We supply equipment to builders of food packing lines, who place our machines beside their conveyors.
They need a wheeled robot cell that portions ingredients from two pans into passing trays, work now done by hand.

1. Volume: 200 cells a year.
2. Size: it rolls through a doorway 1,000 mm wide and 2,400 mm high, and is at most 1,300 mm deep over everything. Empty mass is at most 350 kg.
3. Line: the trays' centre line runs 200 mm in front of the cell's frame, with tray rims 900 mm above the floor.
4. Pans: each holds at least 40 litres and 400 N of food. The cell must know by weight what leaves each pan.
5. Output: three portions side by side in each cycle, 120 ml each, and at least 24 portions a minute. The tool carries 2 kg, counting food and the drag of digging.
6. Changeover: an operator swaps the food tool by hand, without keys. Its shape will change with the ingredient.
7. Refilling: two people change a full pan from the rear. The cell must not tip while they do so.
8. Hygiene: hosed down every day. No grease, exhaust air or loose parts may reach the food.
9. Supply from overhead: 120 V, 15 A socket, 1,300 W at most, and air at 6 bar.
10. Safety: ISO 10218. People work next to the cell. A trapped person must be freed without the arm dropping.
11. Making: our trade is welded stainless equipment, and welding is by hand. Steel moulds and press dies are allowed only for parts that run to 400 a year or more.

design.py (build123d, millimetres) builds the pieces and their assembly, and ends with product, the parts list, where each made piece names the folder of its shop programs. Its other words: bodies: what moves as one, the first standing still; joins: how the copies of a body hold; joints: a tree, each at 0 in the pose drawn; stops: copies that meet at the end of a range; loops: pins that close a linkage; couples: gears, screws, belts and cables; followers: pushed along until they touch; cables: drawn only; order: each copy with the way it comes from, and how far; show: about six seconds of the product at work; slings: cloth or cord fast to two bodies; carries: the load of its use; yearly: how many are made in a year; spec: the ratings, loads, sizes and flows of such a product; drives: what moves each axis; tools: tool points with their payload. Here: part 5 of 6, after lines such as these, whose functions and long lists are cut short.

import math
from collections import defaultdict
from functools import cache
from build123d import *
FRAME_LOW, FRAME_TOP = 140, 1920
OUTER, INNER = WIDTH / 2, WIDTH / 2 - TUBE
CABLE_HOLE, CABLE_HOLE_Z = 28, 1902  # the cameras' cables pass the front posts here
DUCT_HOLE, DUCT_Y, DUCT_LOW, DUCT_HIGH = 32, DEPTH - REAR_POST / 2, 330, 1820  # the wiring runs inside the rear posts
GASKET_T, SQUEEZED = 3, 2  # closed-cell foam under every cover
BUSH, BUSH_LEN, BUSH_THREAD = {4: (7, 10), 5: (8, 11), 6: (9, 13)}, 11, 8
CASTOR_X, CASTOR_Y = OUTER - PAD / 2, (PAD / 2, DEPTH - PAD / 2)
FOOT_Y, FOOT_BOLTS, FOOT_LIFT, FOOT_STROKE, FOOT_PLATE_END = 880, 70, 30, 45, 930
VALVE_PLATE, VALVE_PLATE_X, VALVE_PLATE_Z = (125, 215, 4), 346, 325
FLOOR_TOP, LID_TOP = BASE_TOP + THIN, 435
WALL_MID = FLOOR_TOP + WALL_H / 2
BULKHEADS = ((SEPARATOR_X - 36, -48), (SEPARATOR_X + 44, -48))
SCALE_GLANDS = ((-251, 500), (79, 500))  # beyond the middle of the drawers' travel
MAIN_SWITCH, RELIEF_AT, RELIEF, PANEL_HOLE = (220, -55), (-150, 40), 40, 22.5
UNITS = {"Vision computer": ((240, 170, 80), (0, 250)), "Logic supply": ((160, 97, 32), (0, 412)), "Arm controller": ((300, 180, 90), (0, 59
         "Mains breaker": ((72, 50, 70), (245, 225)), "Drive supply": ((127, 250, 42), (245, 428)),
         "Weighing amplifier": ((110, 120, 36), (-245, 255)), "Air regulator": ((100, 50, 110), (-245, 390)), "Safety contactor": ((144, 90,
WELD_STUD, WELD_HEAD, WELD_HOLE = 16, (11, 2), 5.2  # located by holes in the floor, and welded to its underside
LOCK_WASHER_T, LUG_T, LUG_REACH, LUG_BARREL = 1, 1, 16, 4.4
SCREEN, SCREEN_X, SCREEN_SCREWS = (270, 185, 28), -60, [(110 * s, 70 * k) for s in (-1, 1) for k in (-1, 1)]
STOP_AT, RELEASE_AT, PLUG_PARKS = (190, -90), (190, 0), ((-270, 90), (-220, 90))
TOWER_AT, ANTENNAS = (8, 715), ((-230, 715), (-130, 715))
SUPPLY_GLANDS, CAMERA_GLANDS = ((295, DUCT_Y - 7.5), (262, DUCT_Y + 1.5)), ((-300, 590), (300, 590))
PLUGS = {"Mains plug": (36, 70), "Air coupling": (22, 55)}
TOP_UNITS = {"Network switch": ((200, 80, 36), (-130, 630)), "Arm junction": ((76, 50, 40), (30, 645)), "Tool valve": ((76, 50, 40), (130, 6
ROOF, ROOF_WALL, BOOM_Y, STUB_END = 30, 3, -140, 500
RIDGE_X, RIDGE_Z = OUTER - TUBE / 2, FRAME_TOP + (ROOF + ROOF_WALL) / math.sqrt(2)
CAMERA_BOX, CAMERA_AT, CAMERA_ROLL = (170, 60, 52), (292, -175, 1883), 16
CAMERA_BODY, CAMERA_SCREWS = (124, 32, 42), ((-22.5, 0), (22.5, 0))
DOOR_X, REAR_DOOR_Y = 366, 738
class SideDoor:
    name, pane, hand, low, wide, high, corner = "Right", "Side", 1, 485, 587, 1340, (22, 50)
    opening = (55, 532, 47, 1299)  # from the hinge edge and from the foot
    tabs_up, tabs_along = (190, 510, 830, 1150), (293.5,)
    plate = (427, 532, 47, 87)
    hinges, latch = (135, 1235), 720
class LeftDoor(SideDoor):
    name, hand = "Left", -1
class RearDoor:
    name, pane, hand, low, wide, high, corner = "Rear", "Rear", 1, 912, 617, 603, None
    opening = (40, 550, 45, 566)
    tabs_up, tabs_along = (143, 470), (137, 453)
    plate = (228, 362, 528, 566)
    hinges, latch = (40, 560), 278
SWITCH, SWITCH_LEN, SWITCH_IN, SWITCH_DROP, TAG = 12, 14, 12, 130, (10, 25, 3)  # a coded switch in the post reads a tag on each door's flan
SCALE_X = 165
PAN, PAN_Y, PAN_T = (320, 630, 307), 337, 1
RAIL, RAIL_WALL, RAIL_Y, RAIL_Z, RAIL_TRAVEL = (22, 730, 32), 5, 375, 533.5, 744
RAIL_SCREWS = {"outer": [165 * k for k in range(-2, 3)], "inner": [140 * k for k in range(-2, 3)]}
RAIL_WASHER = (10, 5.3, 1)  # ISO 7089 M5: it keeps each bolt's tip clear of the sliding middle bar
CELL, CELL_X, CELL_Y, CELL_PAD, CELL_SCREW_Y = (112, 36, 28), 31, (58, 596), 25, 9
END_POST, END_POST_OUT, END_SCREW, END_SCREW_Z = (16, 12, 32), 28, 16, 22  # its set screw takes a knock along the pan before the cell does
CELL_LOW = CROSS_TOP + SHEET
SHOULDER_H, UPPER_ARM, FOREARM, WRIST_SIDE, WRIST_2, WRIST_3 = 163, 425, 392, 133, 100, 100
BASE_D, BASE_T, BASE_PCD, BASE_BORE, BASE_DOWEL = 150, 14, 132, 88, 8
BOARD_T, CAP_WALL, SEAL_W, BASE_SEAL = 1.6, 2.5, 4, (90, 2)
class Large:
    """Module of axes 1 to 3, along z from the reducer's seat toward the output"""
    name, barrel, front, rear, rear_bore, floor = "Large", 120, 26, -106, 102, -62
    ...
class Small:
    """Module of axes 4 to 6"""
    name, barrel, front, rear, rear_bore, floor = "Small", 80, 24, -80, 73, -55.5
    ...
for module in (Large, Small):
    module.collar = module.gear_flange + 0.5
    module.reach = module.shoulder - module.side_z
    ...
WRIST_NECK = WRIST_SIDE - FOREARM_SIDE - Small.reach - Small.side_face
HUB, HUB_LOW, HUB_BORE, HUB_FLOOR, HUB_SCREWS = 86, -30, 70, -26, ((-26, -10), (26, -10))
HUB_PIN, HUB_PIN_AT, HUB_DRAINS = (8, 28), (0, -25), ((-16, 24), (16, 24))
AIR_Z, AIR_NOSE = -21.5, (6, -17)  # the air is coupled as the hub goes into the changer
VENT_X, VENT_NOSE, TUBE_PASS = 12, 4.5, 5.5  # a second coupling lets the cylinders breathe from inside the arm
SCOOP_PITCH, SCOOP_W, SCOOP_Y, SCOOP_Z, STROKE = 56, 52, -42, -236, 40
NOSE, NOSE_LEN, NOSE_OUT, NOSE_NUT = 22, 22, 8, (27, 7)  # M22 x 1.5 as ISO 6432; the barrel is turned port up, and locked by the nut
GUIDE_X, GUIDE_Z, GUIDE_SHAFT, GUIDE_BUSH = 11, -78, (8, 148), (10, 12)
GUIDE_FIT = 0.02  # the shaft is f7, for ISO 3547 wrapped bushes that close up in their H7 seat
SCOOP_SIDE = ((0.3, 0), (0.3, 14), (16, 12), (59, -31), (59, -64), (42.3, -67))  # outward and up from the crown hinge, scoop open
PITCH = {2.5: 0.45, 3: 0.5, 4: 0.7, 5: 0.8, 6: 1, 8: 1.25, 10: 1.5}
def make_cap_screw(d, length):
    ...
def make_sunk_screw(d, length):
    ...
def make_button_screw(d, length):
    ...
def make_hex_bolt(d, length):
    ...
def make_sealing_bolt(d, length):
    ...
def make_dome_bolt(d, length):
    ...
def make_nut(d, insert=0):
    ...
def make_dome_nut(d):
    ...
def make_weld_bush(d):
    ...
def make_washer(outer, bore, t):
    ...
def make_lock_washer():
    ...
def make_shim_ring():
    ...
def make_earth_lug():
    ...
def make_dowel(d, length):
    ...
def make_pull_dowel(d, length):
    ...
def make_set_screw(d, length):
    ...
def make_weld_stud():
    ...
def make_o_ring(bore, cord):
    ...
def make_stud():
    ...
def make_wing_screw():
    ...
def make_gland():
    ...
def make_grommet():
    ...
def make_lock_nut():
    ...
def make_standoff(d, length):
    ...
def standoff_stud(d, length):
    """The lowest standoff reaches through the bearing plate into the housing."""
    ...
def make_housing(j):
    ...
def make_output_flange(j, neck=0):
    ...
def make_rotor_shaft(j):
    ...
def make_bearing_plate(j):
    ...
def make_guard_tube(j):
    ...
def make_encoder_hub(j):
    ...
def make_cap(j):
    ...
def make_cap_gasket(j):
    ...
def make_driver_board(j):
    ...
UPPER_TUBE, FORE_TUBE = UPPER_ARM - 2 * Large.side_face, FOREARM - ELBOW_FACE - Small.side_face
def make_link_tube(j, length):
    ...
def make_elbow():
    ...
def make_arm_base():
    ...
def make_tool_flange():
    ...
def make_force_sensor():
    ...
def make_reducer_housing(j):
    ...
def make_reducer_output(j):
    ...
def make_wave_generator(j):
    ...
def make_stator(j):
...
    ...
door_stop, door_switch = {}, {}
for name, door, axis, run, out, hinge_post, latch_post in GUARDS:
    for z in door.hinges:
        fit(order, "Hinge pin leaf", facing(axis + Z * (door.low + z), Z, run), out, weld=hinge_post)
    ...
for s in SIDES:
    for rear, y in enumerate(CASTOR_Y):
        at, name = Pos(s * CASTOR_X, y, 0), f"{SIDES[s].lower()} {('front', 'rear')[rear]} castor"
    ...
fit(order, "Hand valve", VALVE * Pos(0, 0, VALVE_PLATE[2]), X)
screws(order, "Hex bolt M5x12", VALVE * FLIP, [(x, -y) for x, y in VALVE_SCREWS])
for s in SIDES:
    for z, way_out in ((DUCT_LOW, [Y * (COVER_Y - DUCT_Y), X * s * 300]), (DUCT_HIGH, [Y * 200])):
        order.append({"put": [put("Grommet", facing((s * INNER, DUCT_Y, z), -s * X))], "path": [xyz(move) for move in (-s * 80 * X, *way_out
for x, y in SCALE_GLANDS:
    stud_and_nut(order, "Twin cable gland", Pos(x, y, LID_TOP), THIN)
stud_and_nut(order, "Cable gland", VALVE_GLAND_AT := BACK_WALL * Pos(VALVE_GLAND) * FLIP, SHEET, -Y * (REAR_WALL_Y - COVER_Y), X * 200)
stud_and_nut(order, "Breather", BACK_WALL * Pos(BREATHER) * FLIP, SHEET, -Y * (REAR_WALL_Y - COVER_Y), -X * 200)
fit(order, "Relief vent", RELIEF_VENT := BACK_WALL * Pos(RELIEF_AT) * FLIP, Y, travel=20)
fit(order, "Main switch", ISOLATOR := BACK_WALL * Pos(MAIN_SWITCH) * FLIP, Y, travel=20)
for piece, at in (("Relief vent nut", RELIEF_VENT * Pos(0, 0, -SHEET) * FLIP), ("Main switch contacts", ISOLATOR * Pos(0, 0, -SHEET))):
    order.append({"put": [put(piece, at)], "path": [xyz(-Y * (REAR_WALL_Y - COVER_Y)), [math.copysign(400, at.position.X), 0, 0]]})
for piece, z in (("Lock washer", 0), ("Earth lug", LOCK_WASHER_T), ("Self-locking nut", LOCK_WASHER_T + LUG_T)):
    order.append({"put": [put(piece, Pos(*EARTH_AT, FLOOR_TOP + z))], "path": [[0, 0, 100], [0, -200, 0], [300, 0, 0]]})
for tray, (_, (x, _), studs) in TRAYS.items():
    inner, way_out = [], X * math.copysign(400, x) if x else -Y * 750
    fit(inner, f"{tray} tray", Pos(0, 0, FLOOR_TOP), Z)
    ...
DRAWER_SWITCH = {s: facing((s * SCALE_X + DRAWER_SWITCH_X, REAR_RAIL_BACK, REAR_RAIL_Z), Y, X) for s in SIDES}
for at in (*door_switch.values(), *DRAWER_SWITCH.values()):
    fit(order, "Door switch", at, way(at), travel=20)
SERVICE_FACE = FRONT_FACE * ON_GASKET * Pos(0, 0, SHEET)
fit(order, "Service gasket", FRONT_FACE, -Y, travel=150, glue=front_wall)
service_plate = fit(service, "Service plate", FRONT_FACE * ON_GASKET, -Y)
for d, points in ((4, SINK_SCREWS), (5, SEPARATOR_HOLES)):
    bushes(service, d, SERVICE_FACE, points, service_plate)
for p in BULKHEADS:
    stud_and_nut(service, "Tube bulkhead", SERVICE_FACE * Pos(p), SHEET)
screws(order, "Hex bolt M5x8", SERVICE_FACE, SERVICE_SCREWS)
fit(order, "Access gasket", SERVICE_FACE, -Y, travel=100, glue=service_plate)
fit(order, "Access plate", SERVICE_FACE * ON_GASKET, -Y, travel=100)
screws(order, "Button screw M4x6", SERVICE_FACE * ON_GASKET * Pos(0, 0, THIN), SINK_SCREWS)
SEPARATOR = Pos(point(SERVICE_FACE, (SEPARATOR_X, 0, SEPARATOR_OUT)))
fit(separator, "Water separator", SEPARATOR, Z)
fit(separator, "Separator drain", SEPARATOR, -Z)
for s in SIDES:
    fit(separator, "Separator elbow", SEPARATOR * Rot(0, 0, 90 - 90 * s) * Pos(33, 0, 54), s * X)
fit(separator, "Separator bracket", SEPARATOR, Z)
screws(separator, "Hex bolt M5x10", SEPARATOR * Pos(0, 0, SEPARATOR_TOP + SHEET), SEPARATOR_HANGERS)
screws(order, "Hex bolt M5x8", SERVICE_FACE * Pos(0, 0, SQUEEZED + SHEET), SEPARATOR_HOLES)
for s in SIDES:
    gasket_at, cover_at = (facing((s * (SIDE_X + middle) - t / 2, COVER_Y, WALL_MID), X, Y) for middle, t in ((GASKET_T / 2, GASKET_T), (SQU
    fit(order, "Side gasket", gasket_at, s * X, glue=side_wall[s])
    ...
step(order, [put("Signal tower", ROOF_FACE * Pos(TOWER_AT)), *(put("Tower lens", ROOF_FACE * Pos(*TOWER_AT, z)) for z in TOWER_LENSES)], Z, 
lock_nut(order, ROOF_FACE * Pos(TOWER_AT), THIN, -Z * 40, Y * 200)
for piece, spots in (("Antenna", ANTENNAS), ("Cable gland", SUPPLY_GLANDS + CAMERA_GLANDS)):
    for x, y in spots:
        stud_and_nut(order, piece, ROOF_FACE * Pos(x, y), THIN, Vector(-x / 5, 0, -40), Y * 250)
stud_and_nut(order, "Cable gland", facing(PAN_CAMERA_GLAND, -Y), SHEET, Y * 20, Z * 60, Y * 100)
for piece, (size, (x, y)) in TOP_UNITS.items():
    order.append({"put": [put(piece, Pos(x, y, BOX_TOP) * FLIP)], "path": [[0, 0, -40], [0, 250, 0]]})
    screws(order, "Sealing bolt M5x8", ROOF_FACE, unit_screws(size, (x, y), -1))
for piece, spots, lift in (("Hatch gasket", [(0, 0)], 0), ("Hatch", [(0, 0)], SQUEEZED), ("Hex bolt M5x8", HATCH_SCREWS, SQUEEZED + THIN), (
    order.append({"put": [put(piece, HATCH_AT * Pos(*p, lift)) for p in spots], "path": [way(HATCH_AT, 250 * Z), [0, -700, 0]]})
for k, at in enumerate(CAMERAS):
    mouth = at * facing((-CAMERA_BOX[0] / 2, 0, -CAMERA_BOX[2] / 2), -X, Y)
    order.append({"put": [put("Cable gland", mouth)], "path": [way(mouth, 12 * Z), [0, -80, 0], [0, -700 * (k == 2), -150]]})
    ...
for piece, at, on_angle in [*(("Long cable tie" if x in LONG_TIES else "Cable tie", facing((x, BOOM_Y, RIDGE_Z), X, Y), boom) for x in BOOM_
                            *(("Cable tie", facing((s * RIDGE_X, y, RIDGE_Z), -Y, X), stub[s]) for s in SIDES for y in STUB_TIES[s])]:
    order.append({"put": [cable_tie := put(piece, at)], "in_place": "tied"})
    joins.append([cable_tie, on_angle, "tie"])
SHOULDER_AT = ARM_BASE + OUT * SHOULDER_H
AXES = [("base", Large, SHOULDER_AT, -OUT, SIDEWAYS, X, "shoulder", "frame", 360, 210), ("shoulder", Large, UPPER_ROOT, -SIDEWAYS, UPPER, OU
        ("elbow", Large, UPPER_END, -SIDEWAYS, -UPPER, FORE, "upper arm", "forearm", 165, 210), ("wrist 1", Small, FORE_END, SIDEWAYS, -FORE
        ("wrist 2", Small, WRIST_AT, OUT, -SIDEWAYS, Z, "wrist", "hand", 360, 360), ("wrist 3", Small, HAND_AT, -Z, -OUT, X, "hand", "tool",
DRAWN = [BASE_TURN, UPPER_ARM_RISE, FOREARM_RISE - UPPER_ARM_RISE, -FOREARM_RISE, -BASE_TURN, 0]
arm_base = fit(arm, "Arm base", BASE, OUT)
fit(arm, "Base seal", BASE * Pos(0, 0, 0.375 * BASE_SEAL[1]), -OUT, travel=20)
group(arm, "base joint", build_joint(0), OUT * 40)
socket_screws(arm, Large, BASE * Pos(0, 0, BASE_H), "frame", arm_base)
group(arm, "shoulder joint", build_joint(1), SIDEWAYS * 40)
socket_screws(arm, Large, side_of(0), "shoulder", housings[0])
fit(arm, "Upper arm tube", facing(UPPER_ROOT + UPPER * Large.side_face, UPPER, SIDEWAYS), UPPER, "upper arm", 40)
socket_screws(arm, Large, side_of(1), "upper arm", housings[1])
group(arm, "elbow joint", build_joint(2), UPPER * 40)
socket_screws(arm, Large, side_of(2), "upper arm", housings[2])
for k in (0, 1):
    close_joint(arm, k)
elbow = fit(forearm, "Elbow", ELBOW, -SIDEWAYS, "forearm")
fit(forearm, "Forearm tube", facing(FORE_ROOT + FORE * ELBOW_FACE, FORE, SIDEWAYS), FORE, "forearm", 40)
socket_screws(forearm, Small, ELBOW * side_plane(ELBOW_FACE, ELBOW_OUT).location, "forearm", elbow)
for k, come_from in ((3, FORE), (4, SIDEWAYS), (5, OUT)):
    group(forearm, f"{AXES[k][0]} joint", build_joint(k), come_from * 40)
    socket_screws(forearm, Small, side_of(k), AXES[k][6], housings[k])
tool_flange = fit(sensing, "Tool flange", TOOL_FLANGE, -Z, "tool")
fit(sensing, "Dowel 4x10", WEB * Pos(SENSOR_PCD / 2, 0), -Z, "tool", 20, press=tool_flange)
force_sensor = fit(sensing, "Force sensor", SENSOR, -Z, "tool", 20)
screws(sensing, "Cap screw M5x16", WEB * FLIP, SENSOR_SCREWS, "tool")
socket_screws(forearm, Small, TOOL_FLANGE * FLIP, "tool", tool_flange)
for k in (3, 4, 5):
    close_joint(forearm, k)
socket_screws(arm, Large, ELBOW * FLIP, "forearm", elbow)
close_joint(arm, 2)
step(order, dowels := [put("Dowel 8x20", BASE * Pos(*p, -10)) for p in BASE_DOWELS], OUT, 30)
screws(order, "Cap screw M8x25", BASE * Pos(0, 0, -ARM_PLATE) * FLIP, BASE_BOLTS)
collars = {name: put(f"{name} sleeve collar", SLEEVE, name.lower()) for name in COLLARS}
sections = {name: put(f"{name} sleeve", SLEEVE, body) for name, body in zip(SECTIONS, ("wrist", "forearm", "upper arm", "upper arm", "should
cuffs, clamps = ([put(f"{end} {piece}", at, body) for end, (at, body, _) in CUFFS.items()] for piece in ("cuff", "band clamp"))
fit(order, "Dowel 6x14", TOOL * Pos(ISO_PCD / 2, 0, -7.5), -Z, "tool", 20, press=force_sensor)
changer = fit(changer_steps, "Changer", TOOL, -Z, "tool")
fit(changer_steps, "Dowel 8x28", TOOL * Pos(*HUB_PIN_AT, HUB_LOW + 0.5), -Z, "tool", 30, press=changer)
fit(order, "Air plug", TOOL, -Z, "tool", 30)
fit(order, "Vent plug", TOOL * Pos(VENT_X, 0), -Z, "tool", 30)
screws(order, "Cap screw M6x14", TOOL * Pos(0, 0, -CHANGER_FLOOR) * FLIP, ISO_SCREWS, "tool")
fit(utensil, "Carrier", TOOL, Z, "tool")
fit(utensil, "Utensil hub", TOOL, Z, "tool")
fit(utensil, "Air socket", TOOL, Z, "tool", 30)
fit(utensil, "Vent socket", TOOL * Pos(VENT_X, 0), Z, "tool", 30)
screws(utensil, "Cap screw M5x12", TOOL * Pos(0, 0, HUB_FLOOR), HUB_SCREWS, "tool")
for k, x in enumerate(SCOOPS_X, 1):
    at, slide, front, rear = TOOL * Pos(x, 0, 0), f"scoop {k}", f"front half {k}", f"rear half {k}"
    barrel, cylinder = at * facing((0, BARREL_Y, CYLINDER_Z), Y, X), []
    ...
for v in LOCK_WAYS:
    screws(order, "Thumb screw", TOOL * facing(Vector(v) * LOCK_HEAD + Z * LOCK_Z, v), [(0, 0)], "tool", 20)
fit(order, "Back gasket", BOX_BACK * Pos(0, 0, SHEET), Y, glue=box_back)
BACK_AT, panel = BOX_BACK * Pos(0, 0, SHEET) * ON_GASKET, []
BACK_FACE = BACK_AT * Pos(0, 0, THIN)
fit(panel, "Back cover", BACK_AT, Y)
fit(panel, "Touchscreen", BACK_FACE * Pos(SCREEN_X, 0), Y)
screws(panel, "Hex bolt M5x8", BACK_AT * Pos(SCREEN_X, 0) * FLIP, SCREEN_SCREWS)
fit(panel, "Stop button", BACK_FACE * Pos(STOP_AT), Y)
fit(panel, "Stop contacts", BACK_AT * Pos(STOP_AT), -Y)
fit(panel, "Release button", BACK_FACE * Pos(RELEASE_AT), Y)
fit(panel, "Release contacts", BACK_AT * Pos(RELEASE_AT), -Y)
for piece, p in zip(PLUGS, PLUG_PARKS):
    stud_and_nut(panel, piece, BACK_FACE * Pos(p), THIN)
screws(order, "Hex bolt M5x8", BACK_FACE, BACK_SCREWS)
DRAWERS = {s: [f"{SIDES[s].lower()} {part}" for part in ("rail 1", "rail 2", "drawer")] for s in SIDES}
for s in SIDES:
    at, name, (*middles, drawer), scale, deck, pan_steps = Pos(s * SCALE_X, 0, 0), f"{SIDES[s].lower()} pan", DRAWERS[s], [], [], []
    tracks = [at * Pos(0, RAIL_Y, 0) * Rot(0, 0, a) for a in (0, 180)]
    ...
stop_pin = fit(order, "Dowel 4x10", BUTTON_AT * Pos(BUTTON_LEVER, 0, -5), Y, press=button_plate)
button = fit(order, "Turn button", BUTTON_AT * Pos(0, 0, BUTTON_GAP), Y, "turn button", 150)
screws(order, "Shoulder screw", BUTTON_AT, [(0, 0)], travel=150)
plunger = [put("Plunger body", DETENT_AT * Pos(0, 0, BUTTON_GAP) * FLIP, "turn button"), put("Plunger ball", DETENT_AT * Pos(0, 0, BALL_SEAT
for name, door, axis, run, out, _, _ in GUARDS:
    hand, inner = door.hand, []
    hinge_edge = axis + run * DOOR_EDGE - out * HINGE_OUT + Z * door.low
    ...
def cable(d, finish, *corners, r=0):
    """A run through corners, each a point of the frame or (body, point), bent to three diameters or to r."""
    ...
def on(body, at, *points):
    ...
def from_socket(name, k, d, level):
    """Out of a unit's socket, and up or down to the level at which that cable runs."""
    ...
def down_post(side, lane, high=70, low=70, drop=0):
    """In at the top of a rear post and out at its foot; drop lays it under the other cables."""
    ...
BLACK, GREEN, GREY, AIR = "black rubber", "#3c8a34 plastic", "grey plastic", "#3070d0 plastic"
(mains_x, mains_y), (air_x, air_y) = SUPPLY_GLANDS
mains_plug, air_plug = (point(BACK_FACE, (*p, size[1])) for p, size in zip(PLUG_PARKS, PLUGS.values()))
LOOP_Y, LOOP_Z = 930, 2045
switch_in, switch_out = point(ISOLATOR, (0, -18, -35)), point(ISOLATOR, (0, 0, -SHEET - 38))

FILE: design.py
for d, colour, plug, x, y, rest in ((8.5, "#e0b020 rubber", mains_plug, mains_x, mains_y, [(*switch_in[:2], DUCT_LOW), switch_in]),
                                    (8, "#7a1c20 rubber", air_plug, air_x, air_y, [(160, 140, DUCT_LOW), (BULKHEADS[1][0], 140, WALL_MID + BULKHEADS[1][1]), point(SERVICE_FACE, (*BULKHEADS[1], 0))])):
    cable(d, colour, plug, (plug[0], LOOP_Y, plug[2]), (x, LOOP_Y, LOOP_Z), (x, y, LOOP_Z), (x, y, FRAME_TOP), r=100)
    cable(d, colour, (x, y, FRAME_TOP), (x, y, DUCT_HIGH), *down_post(1, y - DUCT_Y, low=70 if d > 8 else 203)[1:], *rest)
cable(8.5, "#e0b020 rubber", switch_out, (switch_out[0], 650, switch_out[2]), (switch_out[0], 650, 365), *from_socket("Mains breaker", 2, 8.5, 365)[::-1])
for s, (x, z) in zip(SIDES, BULKHEADS):
    elbow_mouth = point(SEPARATOR, (49 * s, 0, 34))
    cable(8, "#d8dce0 plastic", elbow_mouth, (*elbow_mouth[:2], WALL_MID), (x + 3 * s, 20, WALL_MID + z), point(SERVICE_FACE, (x, z, 24)), point(SERVICE_FACE, (x, z, 0)))
cable(8, AIR, point(SERVICE_FACE, (*BULKHEADS[0], 0)), point(SERVICE_FACE, (*BULKHEADS[0], -200)), (-212, 290, 340), *from_socket("Air regulator", 2, 8, 340)[::-1])
cable(4, AIR, *from_socket("Tool valve", 2, 4, DUCT_HIGH), *down_post(1, 8.5, 130, 230), *from_socket("Air regulator", 3, 4, DUCT_LOW + 20)[::-1])
feed, valve_x, valve_z = point(VALVE_GLAND_AT), VALVE_PLATE_X + 16, VALVE_PLATE_Z + 12.5
cable(6, BLACK, *from_socket("Air regulator", 1, 6, feed[2]), (feed[0], 680, feed[2]), (feed[0], 815, feed[2]), (feed[0], 815, 295), (valve_x, 815, 295), (valve_x, 815, valve_z))
for s, y, z in ((1, 838, 280), (-1, 792, 265)):
    cable(6, BLACK, (valve_x, y, valve_z), (valve_x, y, z), *[(-CASTOR_X, y, z)] * (s < 0), (s * CASTOR_X, FOOT_Y, z), (s * CASTOR_X, FOOT_Y, FRAME_LOW + 86))

# In the lower enclosure
for d, colour, start, end, level in ((6, BLACK, ("Mains breaker", 1), ("Drive supply", 5), 315), (6, BLACK, ("Drive supply", 4), ("Logic supply", 6), 318), (6, "red plastic", ("Drive supply", 0), ("Safety contactor", 3), 390),
                                     (6, "red plastic", ("Safety contactor", 2), ("Arm controller", 1), 360), (4, "red plastic", ("Drive supply", 1), ("Arm controller", 8), 350),
                                     (4, GREY, ("Logic supply", 5), ("Vision computer", 9), 315), (4, GREY, ("Logic supply", 4), ("Arm controller", 9), 315), (4, GREY, ("Arm controller", 2), ("Safety contactor", 1), 345),
                                     (3, GREY, ("Arm controller", 3), ("Air regulator", 0), 402), (5, GREEN, ("Vision computer", 7), ("Arm controller", 7), 324),
                                     (4, GREY, ("Vision computer", 0), ("Weighing amplifier", 4), 315)):
    cable(d, colour, *from_socket(*start, d, level), *from_socket(*end, d, level)[::-1])
lug = point(places["Earth lug"][0], (0, LUG_REACH, LUG_BARREL / 2))
cable(3, "#a0b828 plastic", *from_socket("Mains breaker", 0, 3, 300), (lug[0], lug[1] + 40, 300), (lug[0], lug[1] + 40, lug[2]), lug)

# The load cells' leads drop through the drawer's window, and lie on the lid in a loop that rolls with half its travel
LOOP_START, LOOP_END, LOOP_TOP, CELL_LEAD = 130, 48, 487, "#1c4c9c plastic"
for k, (s, y) in enumerate((s, y) for s in SIDES for y in CELL_Y):
    (x, gland_y), z, low, (_, middle, drawer) = SCALE_GLANDS[s > 0], CELL_LOW + CELL[2] / 2, LID_TOP + 2, DRAWERS[s]
    x += math.copysign(1.7, y - PAN_Y)
    cable(3, CELL_LEAD, *on(drawer, Pos(), (s * SCALE_X + CELL_X - CELL[0] / 2 - 8, y, z), (x, y, z), (x, LOOP_START, z), (x, LOOP_START, LOOP_TOP), (x, LOOP_START - 20, LOOP_TOP)),
          *on(middle, Pos(), (x, LOOP_END, LOOP_TOP), (x, LOOP_END, low)), (x, gland_y - 60, low), (x, gland_y - 45, low), (x, gland_y - 22, LOOP_TOP - 10), (x, gland_y, LOOP_TOP - 10),
          (x, gland_y, 410 - 8 * k), *from_socket("Weighing amplifier", k, 3, 360 - 12 * k)[::-1])
for k, s in enumerate(SIDES, 5):
    x, y, z = point(DRAWER_SWITCH[s], (0, 0, -SWITCH_LEN))
    cable(3, "yellow plastic", (x, y, z), (x, y - 8, z), (s * (INNER - 30), y - 5, z), (s * RIDGE_X, y - 5, z), *down_post(s, -6, low=120, drop=8)[2:], *from_socket("Arm controller", k, 3, DUCT_LOW - 18)[::-1])

# Up the left rear post, and in the upper box
cable(4.5, GREEN, *from_socket("Network switch", 0, 4.5, DUCT_HIGH), *down_post(-1, -8.5, 70, 70), *from_socket("Vision computer", 2, 4.5, 380)[::-1])
cable(4, GREY, *from_socket("Network switch", 1, 4, DUCT_HIGH - 20), *down_post(-1, -4, 110, 120), *from_socket("Logic supply", 2, 4, 412)[::-1])
stop, release = (point(BACK_AT, (x + 15, z, -24.5)) for x, z in (STOP_AT, RELEASE_AT))
cable(4, "yellow plastic", stop, (62 - RIDGE_X, *stop[1:]), *down_post(-1, 8, 70, 90), *from_socket("Safety contactor", 0, 4, DUCT_LOW)[::-1])
cable(3, "yellow plastic", release, (75 - RIDGE_X, *release[1:]), *down_post(-1, 0, 75, 150, 8), *from_socket("Arm controller", 4, 3, DUCT_LOW - 8)[::-1])
for k, (at, lane) in enumerate(zip(door_switch.values(), (6, -6, 6)), 4):
    tail, level = point(at, (0, 0, -SWITCH_LEN)), DUCT_LOW + 7.5
    x, y = math.copysign(DOOR_X - SWITCH_IN, tail[0]), DUCT_Y + lane
    cable(3, "yellow plastic", tail, (x, y, tail[2]), (x, y, level), (0.7 * x, y, level), *from_socket("Safety contactor", k, 3, level + 10 * k)[::-1])
for k, (x, y) in zip((2, 6, 8), (*ANTENNAS, TOWER_AT)):
    cable(3, BLACK, (x, y, FRAME_TOP - 8), (x, y, 1880 - 4 * k), *from_socket("Network switch", k, 3, 1880 - 4 * k)[::-1])
cable(3, GREY, *from_socket("Tool valve", 1, 3, 1835), *from_socket("Network switch", 9, 3, 1835)[::-1])
screen = point(BACK_FACE, (SCREEN_X, 0, 0))
cable(4.5, GREEN, screen, (screen[0], 738, screen[2]), (screen[0], 738, 1780), *from_socket("Network switch", 7, 4.5, 1790)[::-1])

# Cameras: along the boom and under its stubs
TRAY_Z = RIDGE_Z - 9
for s, at, (x, y), k in zip(SIDES, CAMERAS, CAMERA_GLANDS, (3, 5)):
    inner, outer = (point(at, (u, 0, -CAMERA_BOX[2] / 2)) for u in (-CAMERA_BODY[0] / 2, -CAMERA_BOX[0] / 2 - 60))
    cable(6, GREEN, inner, outer, (s * 95, BOOM_Y - 18, TRAY_Z - 22), (s * 112, BOOM_Y, TRAY_Z), (s * 270, BOOM_Y, TRAY_Z), (s * RIDGE_X, BOOM_Y, TRAY_Z - 9),
          (s * RIDGE_X, BOOM_Y + 70, TRAY_Z), *((s * RIDGE_X, u, CABLE_HOLE_Z + 4) for u in (-12, 10)), (s * RIDGE_X, 40, TRAY_Z), (s * RIDGE_X, STUB_END + 25, TRAY_Z),
          (s * 335, y - 40, 1985), (x, y, 1985), (x, y, 1862),
          *from_socket("Network switch", k, 6, 1862 + 4 * s)[::-1])
inner, (x, y, z) = point(CAMERAS[2], (-CAMERA_BODY[0] / 2, 0, -CAMERA_BOX[2] / 2)), PAN_CAMERA_GLAND
cable(6, GREEN, inner, (x + 42, *inner[1:]), (x + 42, y - 72, z), (x, y - 72, z), (x, 712, z), (x, 712, 1780), *from_socket("Network switch", 4, 6, 1810)[::-1])

STAINLESS, ALUMINIUM, CASTING, ACETAL, CLOTH = "stainless steel 304", "aluminium 6061-T6", "aluminium A356", "acetal (POM)", "fabric"
BRUSHED, BRIGHT, SLEEVE_BLUE = "brushed stainless steel", "aluminium", "#1472d0 gloss plastic"
REDUCER = {Large: f"strain wave reducer, hollow unit {Large.gear}, 100 to 1, 67 N m, bore 29", Small: f"strain wave reducer, hollow unit {Small.gear}, 100 to 1, 7.8 N m, bore 14"}
MOTOR = {Large: "frameless torque motor 85 x 13, bore 51, 1.4 N m, 48 V winding", Small: "frameless torque motor 60 x 10, bore 33, 0.5 N m, 48 V winding"}
BEARING = {Large: "thin section ball bearing 6709 C3, 45 x 55 x 6", Small: "thin section ball bearing 6706 C3, 30 x 37 x 4"}
TAIL_BEARING = {Large: "thin section ball bearing 6806 C3, 30 x 42 x 7", Small: "thin section ball bearing 6704 C3, 20 x 27 x 4"}
BRAKE = {Large: "spring-applied ring brake 2 N m, 48 V 7 W, bore 45 with two flats", Small: "spring-applied ring brake 0.5 N m, 48 V 4 W, bore 30 with two flats"}
CYLINDER_NAME = "stainless round air cylinder 25 x 40, nose M22x1.5, long rod, single acting, extended by a 20 N spring, M5 port and M5 vent port"
RAIL_NAME = "stainless telescopic ball slide 32 x 22, 730 long, travel 744, 700 N, with end stops and food-grade grease"
PLUNGER_NAME = "ball plunger M6 x 15, socket, stainless, 7 to 14 N"


def made(folder, material, finish):
    return {"folder": folder, "material": material, "finish": finish}


def standard(name):
    return {"bought": name, "finish": "stainless steel", "material": STAINLESS}


def high_tensile(name):
    return {"bought": name, "finish": "blackened steel", "material": "alloy steel, class 12.9"}


def unit(name, material, finish, grams, threads=(), **more):
    return {"bought": name, "material": material, "finish": finish, "grams": grams, **({"threads": threads} if threads else {}), **more}


def thread(male, d, pitch, start, end):
    return {"male": male, "d": d, "pitch": pitch, "from": list(start), "to": list(end)}


def tapped(d, points, z, depth):
    return [thread(False, d, PITCH[d], (*p, z), (*p, z + depth)) for p in points]


def standoff(d, length):
    return unit(f"hexagon standoff M{d} x {length}, male and female", "brass", "nickel", round(0.02 * d * d * length, 1),
                [thread(True, d, PITCH[d], (0, 0, 0), (0, 0, -standoff_stud(d, length))), *tapped(d, [(0, 0)], length, -5)])


def sealing_bolt(d, length):
    return unit(f"hygienic flange bolt M{d} x {length}, stainless, with a seal ring under its head", STAINLESS, "stainless steel", round(0.006 * d * d * (length + 15), 1), [thread(True, d, PITCH[d], (0, 0, 0), (0, 0, -length))])


def weld_bush(d):
    return unit(f"blind weld bush M{d} with collar, stainless", STAINLESS, "stainless steel", d - 1, tapped(d, [(0, 0)], SQUEEZED, -BUSH_THREAD))


def rail_threads(which, s):
    return [thread(False, 5, PITCH[5], (s * RAIL[0] / 2, y, 0), (s * (RAIL[0] / 2 - RAIL_WALL), y, 0)) for y in RAIL_SCREWS[which]]


def cell_threads(end):
    return [(end * (CELL[0] - CELL_PAD) / 2, k * CELL_SCREW_Y) for k in (-1, 1)]


M16_STUD = [thread(True, 16, 1.5, (0, 0, 0), (0, 0, -8))]
SOCKET_STUD, BANJO_STUD = [thread(True, 5, 0.8, (0, 0, HUB_FLOOR), (0, 0, HUB_LOW + 0.5))], [thread(True, 5, 0.8, (0, 0, 0), (0, 0, -3.5))]
PANEL_STUD, PANEL_NUT = ([thread(male, 22, 1.5, (0, 0, 0), (0, 0, -12))] for male in (True, False))
SHUT, OPEN = ({f"scoop {k}": stroke for k in (1, 2, 3)} for stroke in (STROKE, 0))


def reach(x, y, tip_z, twist):
    across, drop = x - SHOULDER_AT.X, SHOULDER_AT.Z - WRIST_3 + SCOOP_Z + SCOOP_SIDE[-1][1] - tip_z
    base = math.degrees(math.atan2(across, drop) + math.asin(WRIST_SIDE / math.hypot(across, drop)))
    out, up = SHOULDER_AT.Y - y - WRIST_2, -math.sqrt(across ** 2 + drop ** 2 - WRIST_SIDE ** 2)
    span = math.hypot(out, up)
    upper, fore = (math.degrees(math.atan2(up, out) + s * math.acos((a * a + span * span - b * b) / (2 * a * span))) for s, a, b in ((1, UPPER_ARM, FOREARM), (-1, FOREARM, UPPER_ARM)))
    return {axis[0]: round(angle - drawn, 1) for axis, angle, drawn in zip(AXES, (base, upper, fore - upper, -fore, -base, twist), DRAWN)}


OVER_PAN, IN_PAN, AT_FRONT, OVER_TRAY = reach(90, 360, 900, -45), reach(135, 360, 700, -45), reach(-5, 20, 1010, -35), reach(-25, -200, 950, -25)
CYCLE = [(OVER_PAN, OPEN, 1.1), (IN_PAN, OPEN, 0.8), (IN_PAN, SHUT, 0.5), (OVER_PAN, SHUT, 0.8), (AT_FRONT, SHUT, 0.8), (OVER_TRAY, SHUT, 0.6), (OVER_TRAY, OPEN, 0.5), (AT_FRONT, OPEN, 0.6),
         (dict.fromkeys(OVER_TRAY, 0), OPEN, 0.9)]

if __name__ == "__main__":
    assembly = Compound(children=[
        *[at * make_base_rail() for at in places["Base rail"]],  # Base rail
        *[at * make_castor_plate(0) for at in places["Castor plate"]],  # Castor plate
        *[at * make_castor_plate(1) for at in places["Foot plate"]],  # Foot plate
        *[at * make_front_bar() for at in places["Front bar"]],  # Front bar
        *[at * make_front_post(-1) for at in places["Left front post"]],  # Left front post
        *[at * make_front_post(1) for at in places["Right front post"]],  # Right front post
        *[at * make_rear_post(-1) for at in places["Left rear post"]],  # Left rear post
        *[at * make_rear_post(1) for at in places["Right rear post"]],  # Right rear post
        *[at * make_enclosure_floor() for at in places["Enclosure floor"]],  # Enclosure floor
        *[at * make_weld_stud() for at in places["Weld stud"]],  # Weld stud
        *[at * make_enclosure_front() for at in places["Enclosure front"]],  # Enclosure front
        *[at * make_weld_bush(5) for at in places["Weld bush M5"]],  # Weld bush M5
        *[at * make_enclosure_side() for at in places["Enclosure side"]],  # Enclosure side
        *[at * make_weld_bush(6) for at in places["Weld bush M6"]],  # Weld bush M6
        *[at * make_enclosure_back() for at in places["Enclosure back"]],  # Enclosure back
        *[at * make_enclosure_lid() for at in places["Enclosure lid"]],  # Enclosure lid
        *[at * make_cover_lip() for at in places["Cover lip"]],  # Cover lip
        *[at * make_cross_rail(0) for at in places["Front cross rail"]],  # Front cross rail
        *[at * make_cross_rail(1) for at in places["Rear cross rail"]],  # Rear cross rail
        *[at * make_channel_foot() for at in places["Channel foot"]],  # Channel foot
        *[at * make_top_rail() for at in places["Top rail"]],  # Top rail
        *[at * make_rail_cap() for at in places["Rail cap"]],  # Rail cap

        *[at * make_gusset() for at in places["Gusset"]],  # Gusset
        *[at * make_arm_plate() for at in places["Arm plate"]],  # Arm plate
        *[at * make_box_skin() for at in places["Box skin"]],  # Box skin
        *[at * make_box_cheek() for at in places["Box cheek"]],  # Box cheek
        *[at * make_box_back() for at in places["Box back"]],  # Box back
        *[at * make_box_top() for at in places["Box top"]],  # Box top
        *[at * make_boom_stub(-1) for at in places["Left boom stub"]],  # Left boom stub
        *[at * make_boom_stub(1) for at in places["Right boom stub"]],  # Right boom stub
        *[at * make_boom() for at in places["Boom"]],  # Boom
        *[at * make_push_handle() for at in places["Push handle"]],  # Push handle
        *[at * make_valve_plate() for at in places["Valve plate"]],  # Valve plate
        *[at * make_camera_housing() for at in places["Camera housing"]],  # Camera housing
        *[at * make_camera_post() for at in places["Camera post"]],  # Camera post
        *[at * make_camera_leg("Short") for at in places["Short camera leg"]],  # Short camera leg
        *[at * make_camera_leg("Long") for at in places["Long camera leg"]],  # Long camera leg
        *[at * make_hinge_pin_leaf() for at in places["Hinge pin leaf"]],  # Hinge pin leaf
        *[at * make_door_stop() for at in places["Door stop"]],  # Door stop
        *[at * make_keeper() for at in places["Keeper"]],  # Keeper
        *[at * make_castor_top() for at in places["Braked castor top"]],  # Braked castor top
        *[at * make_castor_fork(True) for at in places["Braked castor fork"]],  # Braked castor fork
        *[at * make_castor_wheel() for at in places["Braked castor wheel"]],  # Braked castor wheel
        *[at * make_hex_bolt(8, 12) for at in places["Hex bolt M8x12"]],  # Hex bolt M8x12
        *[at * make_castor_top() for at in places["Castor top"]],  # Castor top
        *[at * make_castor_fork(False) for at in places["Castor fork"]],  # Castor fork
        *[at * make_castor_wheel() for at in places["Castor wheel"]],  # Castor wheel
        *[at * make_foot_cylinder() for at in places["Foot cylinder"]],  # Foot cylinder
        *[at * make_foot_rod() for at in places["Foot rod"]],  # Foot rod
        *[at * make_levelling_foot() for at in places["Levelling foot"]],  # Levelling foot
        *[at * make_hand_valve() for at in places["Hand valve"]],  # Hand valve
        *[at * make_hex_bolt(5, 12) for at in places["Hex bolt M5x12"]],  # Hex bolt M5x12
        *[at * make_grommet() for at in places["Grommet"]],  # Grommet
        *[at * make_gland() for at in places["Twin cable gland"]],  # Twin cable gland
        *[at * make_lock_nut() for at in places["Lock nut"]],  # Lock nut
        *[at * make_gland() for at in places["Cable gland"]],  # Cable gland
        *[at * make_breather() for at in places["Breather"]],  # Breather
        *[at * make_relief_vent() for at in places["Relief vent"]],  # Relief vent
        *[at * make_nut(RELIEF) for at in places["Relief vent nut"]],  # Relief vent nut
        *[at * make_main_switch() for at in places["Main switch"]],  # Main switch
        *[at * make_stop_contacts() for at in places["Main switch contacts"]],  # Main switch contacts
        *[at * make_lock_washer() for at in places["Lock washer"]],  # Lock washer
        *[at * make_earth_lug() for at in places["Earth lug"]],  # Earth lug
        *[at * make_nut(5, 1.5) for at in places["Self-locking nut"]],  # Self-locking nut
        *[at * make_tray("Middle") for at in places["Middle tray"]],  # Middle tray
        *[at * make_tray("Right") for at in places["Right tray"]],  # Right tray
        *[at * make_tray("Left") for at in places["Left tray"]],  # Left tray
        *[at * make_door_switch() for at in places["Door switch"]],  # Door switch
        *[at * make_unit(UNITS["Vision computer"][0]) for at in places["Vision computer"]],  # Vision computer
        *[at * make_sealing_bolt(5, 8) for at in places["Sealing bolt M5x8"]],  # Sealing bolt M5x8
        *[at * make_unit(UNITS["Drive supply"][0]) for at in places["Drive supply"]],  # Drive supply
        *[at * make_unit(UNITS["Logic supply"][0]) for at in places["Logic supply"]],  # Logic supply
        *[at * make_unit(UNITS["Mains breaker"][0]) for at in places["Mains breaker"]],  # Mains breaker
        *[at * make_unit(UNITS["Safety contactor"][0]) for at in places["Safety contactor"]],  # Safety contactor
        *[at * make_unit(UNITS["Weighing amplifier"][0]) for at in places["Weighing amplifier"]],  # Weighing amplifier
        *[at * make_unit(UNITS["Air regulator"][0]) for at in places["Air regulator"]],  # Air regulator
        *[at * make_unit(UNITS["Arm controller"][0]) for at in places["Arm controller"]],  # Arm controller
        *[at * make_cover_gasket("Service") for at in places["Service gasket"]],  # Service gasket
        *[at * make_service_plate() for at in places["Service plate"]],  # Service plate
        *[at * make_weld_bush(4) for at in places["Weld bush M4"]],  # Weld bush M4
        *[at * make_gland() for at in places["Tube bulkhead"]],  # Tube bulkhead
        *[at * make_hex_bolt(5, 8) for at in places["Hex bolt M5x8"]],  # Hex bolt M5x8
        *[at * make_cover_gasket("Access") for at in places["Access gasket"]],  # Access gasket
        *[at * make_access_plate() for at in places["Access plate"]],  # Access plate
        *[at * make_button_screw(4, 6) for at in places["Button screw M4x6"]],  # Button screw M4x6
        *[at * make_water_separator() for at in places["Water separator"]],  # Water separator
        *[at * make_separator_drain() for at in places["Separator drain"]],  # Separator drain
        *[at * make_push_in_elbow() for at in places["Separator elbow"]],  # Separator elbow
        *[at * make_separator_bracket() for at in places["Separator bracket"]],  # Separator bracket
        *[at * make_hex_bolt(5, 10) for at in places["Hex bolt M5x10"]],  # Hex bolt M5x10
        *[at * make_cover_gasket("Side") for at in places["Side gasket"]],  # Side gasket
        *[at * make_side_cover() for at in places["Side cover"]],  # Side cover
        *[at * make_wing_screw() for at in places["Wing screw"]],  # Wing screw
        *[at * make_signal_tower() for at in places["Signal tower"]],  # Signal tower
        *[at * make_tower_lens() for at in places["Tower lens"]],  # Tower lens
        *[at * make_antenna() for at in places["Antenna"]],  # Antenna
        *[at * make_unit(TOP_UNITS["Network switch"][0]) for at in places["Network switch"]],  # Network switch
        *[at * make_unit(TOP_UNITS["Arm junction"][0]) for at in places["Arm junction"]],  # Arm junction
        *[at * make_unit(TOP_UNITS["Tool valve"][0]) for at in places["Tool valve"]],  # Tool valve
        *[at * make_cover_gasket("Hatch") for at in places["Hatch gasket"]],  # Hatch gasket
        *[at * make_hatch() for at in places["Hatch"]],  # Hatch
        *[at * make_depth_camera() for at in places["Depth camera"]],  # Depth camera
        *[at * make_sealing_bolt(4, 8) for at in places["Sealing bolt M4x8"]],  # Sealing bolt M4x8
        *[at * make_camera_lid() for at in places["Camera lid"]],  # Camera lid
        *[at * make_camera_window() for at in places["Camera window"]],  # Camera window
        *[at * make_camera_gasket() for at in places["Camera gasket"]],  # Camera gasket
        *[at * make_dome_bolt(4, 12) for at in places["Dome bolt M4x12"]],  # Dome bolt M4x12
        *[at * make_cable_tie(135) for at in places["Long cable tie"]],  # Long cable tie
        *[at * make_cable_tie(0) for at in places["Cable tie"]],  # Cable tie
        *[at * make_arm_base() for at in places["Arm base"]],  # Arm base
        *[at * make_o_ring(*BASE_SEAL) for at in places["Base seal"]],  # Base seal
        *[at * make_housing(Large) for at in places["Large joint housing"]],  # Large joint housing
        *[at * make_reducer_housing(Large) for at in places["Large reducer housing"]],  # Large reducer housing
        *[at * make_reducer_output(Large) for at in places["Large reducer output"]],  # Large reducer output
        *[at * make_wave_generator(Large) for at in places["Large wave generator"]],  # Large wave generator
        *[at * make_cap_screw(4, 16) for at in places["Cap screw M4x16"]],  # Cap screw M4x16
        *[at * make_stator(Large) for at in places["Large stator"]],  # Large stator
        *[at * make_windings(Large) for at in places["Large windings"]],  # Large windings
        *[at * make_rotor(Large) for at in places["Large rotor"]],  # Large rotor
        *[at * make_rotor_shaft(Large) for at in places["Large rotor shaft"]],  # Large rotor shaft
        *[at * make_cap_screw(3, 8) for at in places["Cap screw M3x8"]],  # Cap screw M3x8
        *[at * make_bearing_plate(Large) for at in places["Large bearing plate"]],  # Large bearing plate
        *[at * make_bearing_ring(Large.shaft, Large.bearing, Large.bearing_w, True) for at in places["Large bearing outer ring"]],  # Large bearing outer ring
        *[at * make_bearing_ring(Large.shaft, Large.bearing, Large.bearing_w, False) for at in places["Large bearing inner ring"]],  # Large bearing inner ring
        *[at * make_standoff(3, 20) for at in places["Standoff M3x20"]],  # Standoff M3x20
        *[at * make_brake_body(Large) for at in places["Large brake"]],  # Large brake
        *[at * make_brake_disc(Large) for at in places["Large brake disc"]],  # Large brake disc
        *[at * make_cap_screw(3, 18) for at in places["Cap screw M3x18"]],  # Cap screw M3x18
        *[at * make_output_flange(Large) for at in places["Large output flange"]],  # Large output flange
        *[at * make_joint_seal(Large) for at in places["Large joint seal"]],  # Large joint seal
        *[at * make_guard_tube(Large) for at in places["Large guard tube"]],  # Large guard tube
        *[at * make_encoder_hub(Large) for at in places["Large encoder hub"]],  # Large encoder hub
        *[at * make_bearing_ring(*Large.tail, True) for at in places["Large tail bearing outer ring"]],  # Large tail bearing outer ring
        *[at * make_bearing_ring(*Large.tail, False) for at in places["Large tail bearing inner ring"]],  # Large tail bearing inner ring
        *[at * make_cap_screw(4, 14) for at in places["Cap screw M4x14"]],  # Cap screw M4x14
        *[at * make_encoder_ring(*Large.motor_ring) for at in places["Large motor encoder ring"]],  # Large motor encoder ring
        *[at * make_encoder_ring(*Large.output_ring) for at in places["Large output encoder ring"]],  # Large output encoder ring
        *[at * make_shim_ring() for at in places["Shim ring"]],  # Shim ring
        *[at * make_encoder_reader(Large) for at in places["Large encoder reader"]],  # Large encoder reader
        *[at * make_standoff(3, 8) for at in places["Standoff M3x8"]],  # Standoff M3x8
        *[at * make_driver_board(Large) for at in places["Large driver board"]],  # Large driver board
        *[at * make_standoff(3, 15) for at in places["Standoff M3x15"]],  # Standoff M3x15
        *[at * make_cap_gasket(Large) for at in places["Large cap gasket"]],  # Large cap gasket
        *[at * make_cap(Large) for at in places["Large cap"]],  # Large cap
        *[at * make_button_screw(3, 6) for at in places["Button screw M3x6"]],  # Button screw M3x6
        *[at * make_sunk_screw(5, 12) for at in places["Sunk screw M5x12"]],  # Sunk screw M5x12
        *[at * make_pull_dowel(6, 12) for at in places["Pull dowel 6x12"]],  # Pull dowel 6x12
        *[at * make_link_tube(Large, UPPER_TUBE) for at in places["Upper arm tube"]],  # Upper arm tube
        *[at * make_elbow() for at in places["Elbow"]],  # Elbow
        *[at * make_link_tube(Small, FORE_TUBE) for at in places["Forearm tube"]],  # Forearm tube
        *[at * make_sunk_screw(4, 10) for at in places["Sunk screw M4x10"]],  # Sunk screw M4x10
        *[at * make_pull_dowel(4, 10) for at in places["Pull dowel 4x10"]],  # Pull dowel 4x10
        *[at * make_housing(Small) for at in places["Small joint housing"]],  # Small joint housing
        *[at * make_reducer_housing(Small) for at in places["Small reducer housing"]],  # Small reducer housing
        *[at * make_reducer_output(Small) for at in places["Small reducer output"]],  # Small reducer output
        *[at * make_wave_generator(Small) for at in places["Small wave generator"]],  # Small wave generator
        *[at * make_cap_screw(3, 12) for at in places["Cap screw M3x12"]],  # Cap screw M3x12
        *[at * make_stator(Small) for at in places["Small stator"]],  # Small stator
        *[at * make_windings(Small) for at in places["Small windings"]],  # Small windings
        *[at * make_rotor(Small) for at in places["Small rotor"]],  # Small rotor
        *[at * make_rotor_shaft(Small) for at in places["Small rotor shaft"]],  # Small rotor shaft
        *[at * make_bearing_plate(Small) for at in places["Small bearing plate"]],  # Small bearing plate
        *[at * make_bearing_ring(Small.shaft, Small.bearing, Small.bearing_w, True) for at in places["Small bearing outer ring"]],  # Small bearing outer ring
        *[at * make_bearing_ring(Small.shaft, Small.bearing, Small.bearing_w, False) for at in places["Small bearing inner ring"]],  # Small bearing inner ring
        *[at * make_standoff(2.5, 16) for at in places["Standoff M2.5x16"]],  # Standoff M2.5x16
        *[at * make_brake_body(Small) for at in places["Small brake"]],  # Small brake
        *[at * make_brake_disc(Small) for at in places["Small brake disc"]],  # Small brake disc
        *[at * make_cap_screw(2.5, 14) for at in places["Cap screw M2.5x14"]],  # Cap screw M2.5x14
        *[at * make_output_flange(Small, WRIST_NECK) for at in places["Wrist neck flange"]],  # Wrist neck flange
        *[at * make_joint_seal(Small) for at in places["Small joint seal"]],  # Small joint seal
        *[at * make_guard_tube(Small) for at in places["Small guard tube"]],  # Small guard tube
        *[at * make_encoder_hub(Small) for at in places["Small encoder hub"]],  # Small encoder hub
        *[at * make_bearing_ring(*Small.tail, True) for at in places["Small tail bearing outer ring"]],  # Small tail bearing outer ring
        *[at * make_bearing_ring(*Small.tail, False) for at in places["Small tail bearing inner ring"]],  # Small tail bearing inner ring
        *[at * make_encoder_ring(*Small.motor_ring) for at in places["Small motor encoder ring"]],  # Small motor encoder ring
        *[at * make_encoder_ring(*Small.output_ring) for at in places["Small output encoder ring"]],  # Small output encoder ring
        *[at * make_encoder_reader(Small) for at in places["Small encoder reader"]],  # Small encoder reader
        *[at * make_standoff(2.5, 6) for at in places["Standoff M2.5x6"]],  # Standoff M2.5x6
        *[at * make_driver_board(Small) for at in places["Small driver board"]],  # Small driver board
        *[at * make_standoff(2.5, 12) for at in places["Standoff M2.5x12"]],  # Standoff M2.5x12
        *[at * make_cap_gasket(Small) for at in places["Small cap gasket"]],  # Small cap gasket
        *[at * make_cap(Small) for at in places["Small cap"]],  # Small cap
        *[at * make_cap_screw(2.5, 6) for at in places["Cap screw M2.5x6"]],  # Cap screw M2.5x6
        *[at * make_output_flange(Small) for at in places["Small output flange"]],  # Small output flange
        *[at * make_tool_flange() for at in places["Tool flange"]],  # Tool flange
        *[at * make_dowel(4, 10) for at in places["Dowel 4x10"]],  # Dowel 4x10
        *[at * make_force_sensor() for at in places["Force sensor"]],  # Force sensor
        *[at * make_cap_screw(5, 16) for at in places["Cap screw M5x16"]],  # Cap screw M5x16
        *[at * make_dowel(8, 20) for at in places["Dowel 8x20"]],  # Dowel 8x20
        *[at * make_cap_screw(8, 25) for at in places["Cap screw M8x25"]],  # Cap screw M8x25
        *[at * make_sleeve("Wrist") for at in places["Wrist sleeve"]],  # Wrist sleeve
        *[at * make_sleeve("Forearm") for at in places["Forearm sleeve"]],  # Forearm sleeve
        *[at * make_sleeve("Elbow") for at in places["Elbow sleeve"]],  # Elbow sleeve
        *[at * make_sleeve("Upper arm") for at in places["Upper arm sleeve"]],  # Upper arm sleeve
        *[at * make_sleeve("Shoulder") for at in places["Shoulder sleeve"]],  # Shoulder sleeve
        *[at * make_sleeve_collar("Forearm") for at in places["Forearm sleeve collar"]],  # Forearm sleeve collar
        *[at * make_sleeve_collar("Upper arm") for at in places["Upper arm sleeve collar"]],  # Upper arm sleeve collar
        *[at * make_cuff(Small.socket_out) for at in places["Tool cuff"]],  # Tool cuff
        *[at * make_cuff(BASE_D) for at in places["Base cuff"]],  # Base cuff
        *[at * make_band_clamp(Small.socket_out) for at in places["Tool band clamp"]],  # Tool band clamp
        *[at * make_band_clamp(BASE_D) for at in places["Base band clamp"]],  # Base band clamp
        *[at * make_dowel(6, 14) for at in places["Dowel 6x14"]],  # Dowel 6x14
        *[at * make_changer() for at in places["Changer"]],  # Changer
        *[at * make_dowel(*HUB_PIN) for at in places["Dowel 8x28"]],  # Dowel 8x28
        *[at * make_air_plug() for at in places["Air plug"]],  # Air plug
        *[at * make_vent_plug() for at in places["Vent plug"]],  # Vent plug
        *[at * make_cap_screw(6, 14) for at in places["Cap screw M6x14"]],  # Cap screw M6x14
        *[at * make_carrier() for at in places["Carrier"]],  # Carrier
        *[at * make_utensil_hub() for at in places["Utensil hub"]],  # Utensil hub
        *[at * make_air_socket(AIR_NOSE[0]) for at in places["Air socket"]],  # Air socket
        *[at * make_air_socket(VENT_NOSE) for at in places["Vent socket"]],  # Vent socket
        *[at * make_cap_screw(5, 12) for at in places["Cap screw M5x12"]],  # Cap screw M5x12
        *[at * make_cylinder_barrel() for at in places["Cylinder barrel"]],  # Cylinder barrel
        *[at * make_piston_rod() for at in places["Piston rod"]],  # Piston rod
        *[at * make_nut(NOSE) for at in places["Nose nut"]],  # Nose nut
        *[at * make_banjo(True) for at in places["Air cross"]],  # Air cross
        *[at * make_banjo(False) for at in places["Air elbow"]],  # Air elbow
        *[at * make_rod_wiper() for at in places["Rod wiper"]],  # Rod wiper
        *[at * make_guide_block() for at in places["Guide block"]],  # Guide block
        *[at * make_guide_bush() for at in places["Guide bush"]],  # Guide bush
        *[at * make_cap_screw(4, 25) for at in places["Cap screw M4x25"]],  # Cap screw M4x25
        *[at * make_slide_block() for at in places["Slide block"]],  # Slide block
        *[at * make_dowel(GUIDE_SHAFT[0] - GUIDE_FIT, GUIDE_SHAFT[1]) for at in places["Guide shaft"]],  # Guide shaft
        *[at * make_button_screw(6, 25) for at in places["Button screw M6x25"]],  # Button screw M6x25
        *[at * make_hex_bolt(6, 20) for at in places["Hex bolt M6x20"]],  # Hex bolt M6x20
        *[at * make_scoop_half() for at in places["Scoop half"]],  # Scoop half
        *[at * make_knurled_pin() for at in places["Knurled pin"]],  # Knurled pin
        *[at * make_finger_foot() for at in places["Finger foot"]],  # Finger foot
        *[at * make_finger() for at in places["Finger"]],  # Finger
        *[at * make_stud() for at in places["Stud"]],  # Stud
        *[at * make_coupling_nut() for at in places["Coupling nut"]],  # Coupling nut
        *[at * make_thumb_screw() for at in places["Thumb screw"]],  # Thumb screw
        *[at * make_cover_gasket("Back") for at in places["Back gasket"]],  # Back gasket
        *[at * make_back_cover() for at in places["Back cover"]],  # Back cover
        *[at * make_touchscreen() for at in places["Touchscreen"]],  # Touchscreen
        *[at * make_stop_button() for at in places["Stop button"]],  # Stop button
        *[at * make_stop_contacts() for at in places["Stop contacts"]],  # Stop contacts
        *[at * make_push_button() for at in places["Release button"]],  # Release button
        *[at * make_stop_contacts() for at in places["Release contacts"]],  # Release contacts
        *[at * make_supply_plug(*PLUGS["Mains plug"]) for at in places["Mains plug"]],  # Mains plug
        *[at * make_supply_plug(*PLUGS["Air coupling"]) for at in places["Air coupling"]],  # Air coupling
        *[at * make_drawer_channel() for at in places["Drawer channel"]],  # Drawer channel
        *[at * make_rail_member("outer") for at in places["Rail outer member"]],  # Rail outer member
        *[at * make_rail_member("middle") for at in places["Rail middle member"]],  # Rail middle member
        *[at * make_rail_member("inner") for at in places["Rail inner member"]],  # Rail inner member
        *[at * make_washer(*RAIL_WASHER) for at in places["Washer M5"]],  # Washer M5
        *[at * make_scale_base() for at in places["Scale base"]],  # Scale base
        *[at * make_drawer_front() for at in places["Drawer front"]],  # Drawer front
        *[at * make_cell_beam() for at in places["Cell beam"]],  # Cell beam
        *[at * make_end_post() for at in places["End post"]],  # End post
        *[at * make_set_screw(5, END_SCREW) for at in places["Set screw M5x16"]],  # Set screw M5x16
        *[at * make_overload_stop() for at in places["Overload stop"]],  # Overload stop
        *[at * make_hex_bolt(5, 20) for at in places["Hex bolt M5x20"]],  # Hex bolt M5x20

        *[at * make_nut(5) for at in places["Nut"]],  # Nut
        *[at * make_load_cell() for at in places["Load cell"]],  # Load cell
        *[at * make_cell_bar() for at in places["Cell bar"]],  # Cell bar
        *[at * make_cell_spacer() for at in places["Cell spacer"]],  # Cell spacer
        *[at * make_hex_bolt(6, 25) for at in places["Hex bolt M6x25"]],  # Hex bolt M6x25
        *[at * make_hex_bolt(6, 35) for at in places["Hex bolt M6x35"]],  # Hex bolt M6x35
        *[at * make_weigh_plate() for at in places["Weigh plate"]],  # Weigh plate
        *[at * make_runner() for at in places["Runner"]],  # Runner
        *[at * make_sunk_screw(5, 25) for at in places["Sunk screw M5x25"]],  # Sunk screw M5x25
        *[at * make_cradle() for at in places["Cradle"]],  # Cradle
        *[at * make_button_plate() for at in places["Button plate"]],  # Button plate
        *[at * make_turn_button() for at in places["Turn button"]],  # Turn button
        *[at * make_shoulder_screw() for at in places["Shoulder screw"]],  # Shoulder screw
        *[at * make_plunger_body() for at in places["Plunger body"]],  # Plunger body
        *[at * make_plunger_ball() for at in places["Plunger ball"]],  # Plunger ball
        *[at * make_pan() for at in places["Pan"]],  # Pan
        *[at * make_drop_handle() for at in places["Drop handle"]],  # Drop handle
        *[at * make_handle_clip() for at in places["Handle clip"]],  # Handle clip
        *[at * make_door_frame(SideDoor) for at in places["Right door frame"]],  # Right door frame
        *[at * make_door_tag() for at in places["Door tag"]],  # Door tag
        *[at * make_hinge_eye_leaf(-1) for at in places["Right hinge eye leaf"]],  # Right hinge eye leaf
        *[at * make_pane(SideDoor) for at in places["Side pane"]],  # Side pane
        *[at * make_sealing_bolt(5, 12) for at in places["Sealing bolt M5x12"]],  # Sealing bolt M5x12
        *[at * make_dome_nut(5) for at in places["Dome nut M5"]],  # Dome nut M5
        *[at * make_latch_body() for at in places["Latch body"]],  # Latch body
        *[at * make_latch_bolt() for at in places["Latch bolt"]],  # Latch bolt
        *[at * make_button_screw(4, 10) for at in places["Button screw M4x10"]],  # Button screw M4x10
        *[at * make_dome_nut(4) for at in places["Dome nut M4"]],  # Dome nut M4
        *[at * make_door_frame(LeftDoor) for at in places["Left door frame"]],  # Left door frame
        *[at * make_hinge_eye_leaf(1) for at in places["Left hinge eye leaf"]],  # Left hinge eye leaf
        *[at * make_door_frame(RearDoor) for at in places["Rear door frame"]],  # Rear door frame
        *[at * make_pane(RearDoor) for at in places["Rear pane"]],  # Rear pane
    ])

product = {
    "name": "Food assembly robot cell",
    "yearly": 200,
    "pieces": {
        "Base rail": made("base_rail", STAINLESS, BRUSHED),
        "Castor plate": made("castor_plate", STAINLESS, BRUSHED),
        "Foot plate": made("foot_plate", STAINLESS, BRUSHED),
        "Front bar": made("front_bar", STAINLESS, BRUSHED),
        "Left front post": made("left_front_post", STAINLESS, BRUSHED),
        "Right front post": made("right_front_post", STAINLESS, BRUSHED),
        "Left rear post": made("left_rear_post", STAINLESS, BRUSHED),
        "Right rear post": made("right_rear_post", STAINLESS, BRUSHED),
        "Enclosure floor": made("enclosure_floor", STAINLESS, BRUSHED),
        "Weld stud": unit("stainless projection weld screw M5 x 16, with sealing ring projection", STAINLESS, "stainless steel", 3.6, [thread(True, 5, 0.8, (0, 0, 1), (0, 0, WELD_STUD))]),
        "Enclosure front": made("enclosure_front", STAINLESS, BRUSHED),
        "Weld bush M5": weld_bush(5),
        "Enclosure side": made("enclosure_side", STAINLESS, BRUSHED),
        "Weld bush M6": weld_bush(6),
        "Enclosure back": made("enclosure_back", STAINLESS, BRUSHED),
        "Enclosure lid": made("enclosure_lid", STAINLESS, BRUSHED),
        "Cover lip": made("cover_lip", STAINLESS, BRUSHED),
        "Front cross rail": made("front_cross_rail", STAINLESS, BRUSHED),
        "Rear cross rail": made("rear_cross_rail", STAINLESS, BRUSHED),
        "Channel foot": made("channel_foot", STAINLESS, BRUSHED),
        "Top rail": made("top_rail", STAINLESS, BRUSHED),
        "Rail cap": made("rail_cap", STAINLESS, BRUSHED),
        "Gusset": made("gusset", STAINLESS, BRUSHED),
        "Arm plate": made("arm_plate", STAINLESS, BRUSHED),
        "Box skin": made("box_skin", STAINLESS, BRUSHED),
        "Box cheek": made("box_cheek", STAINLESS, BRUSHED),
        "Box back": made("box_back", STAINLESS, BRUSHED),
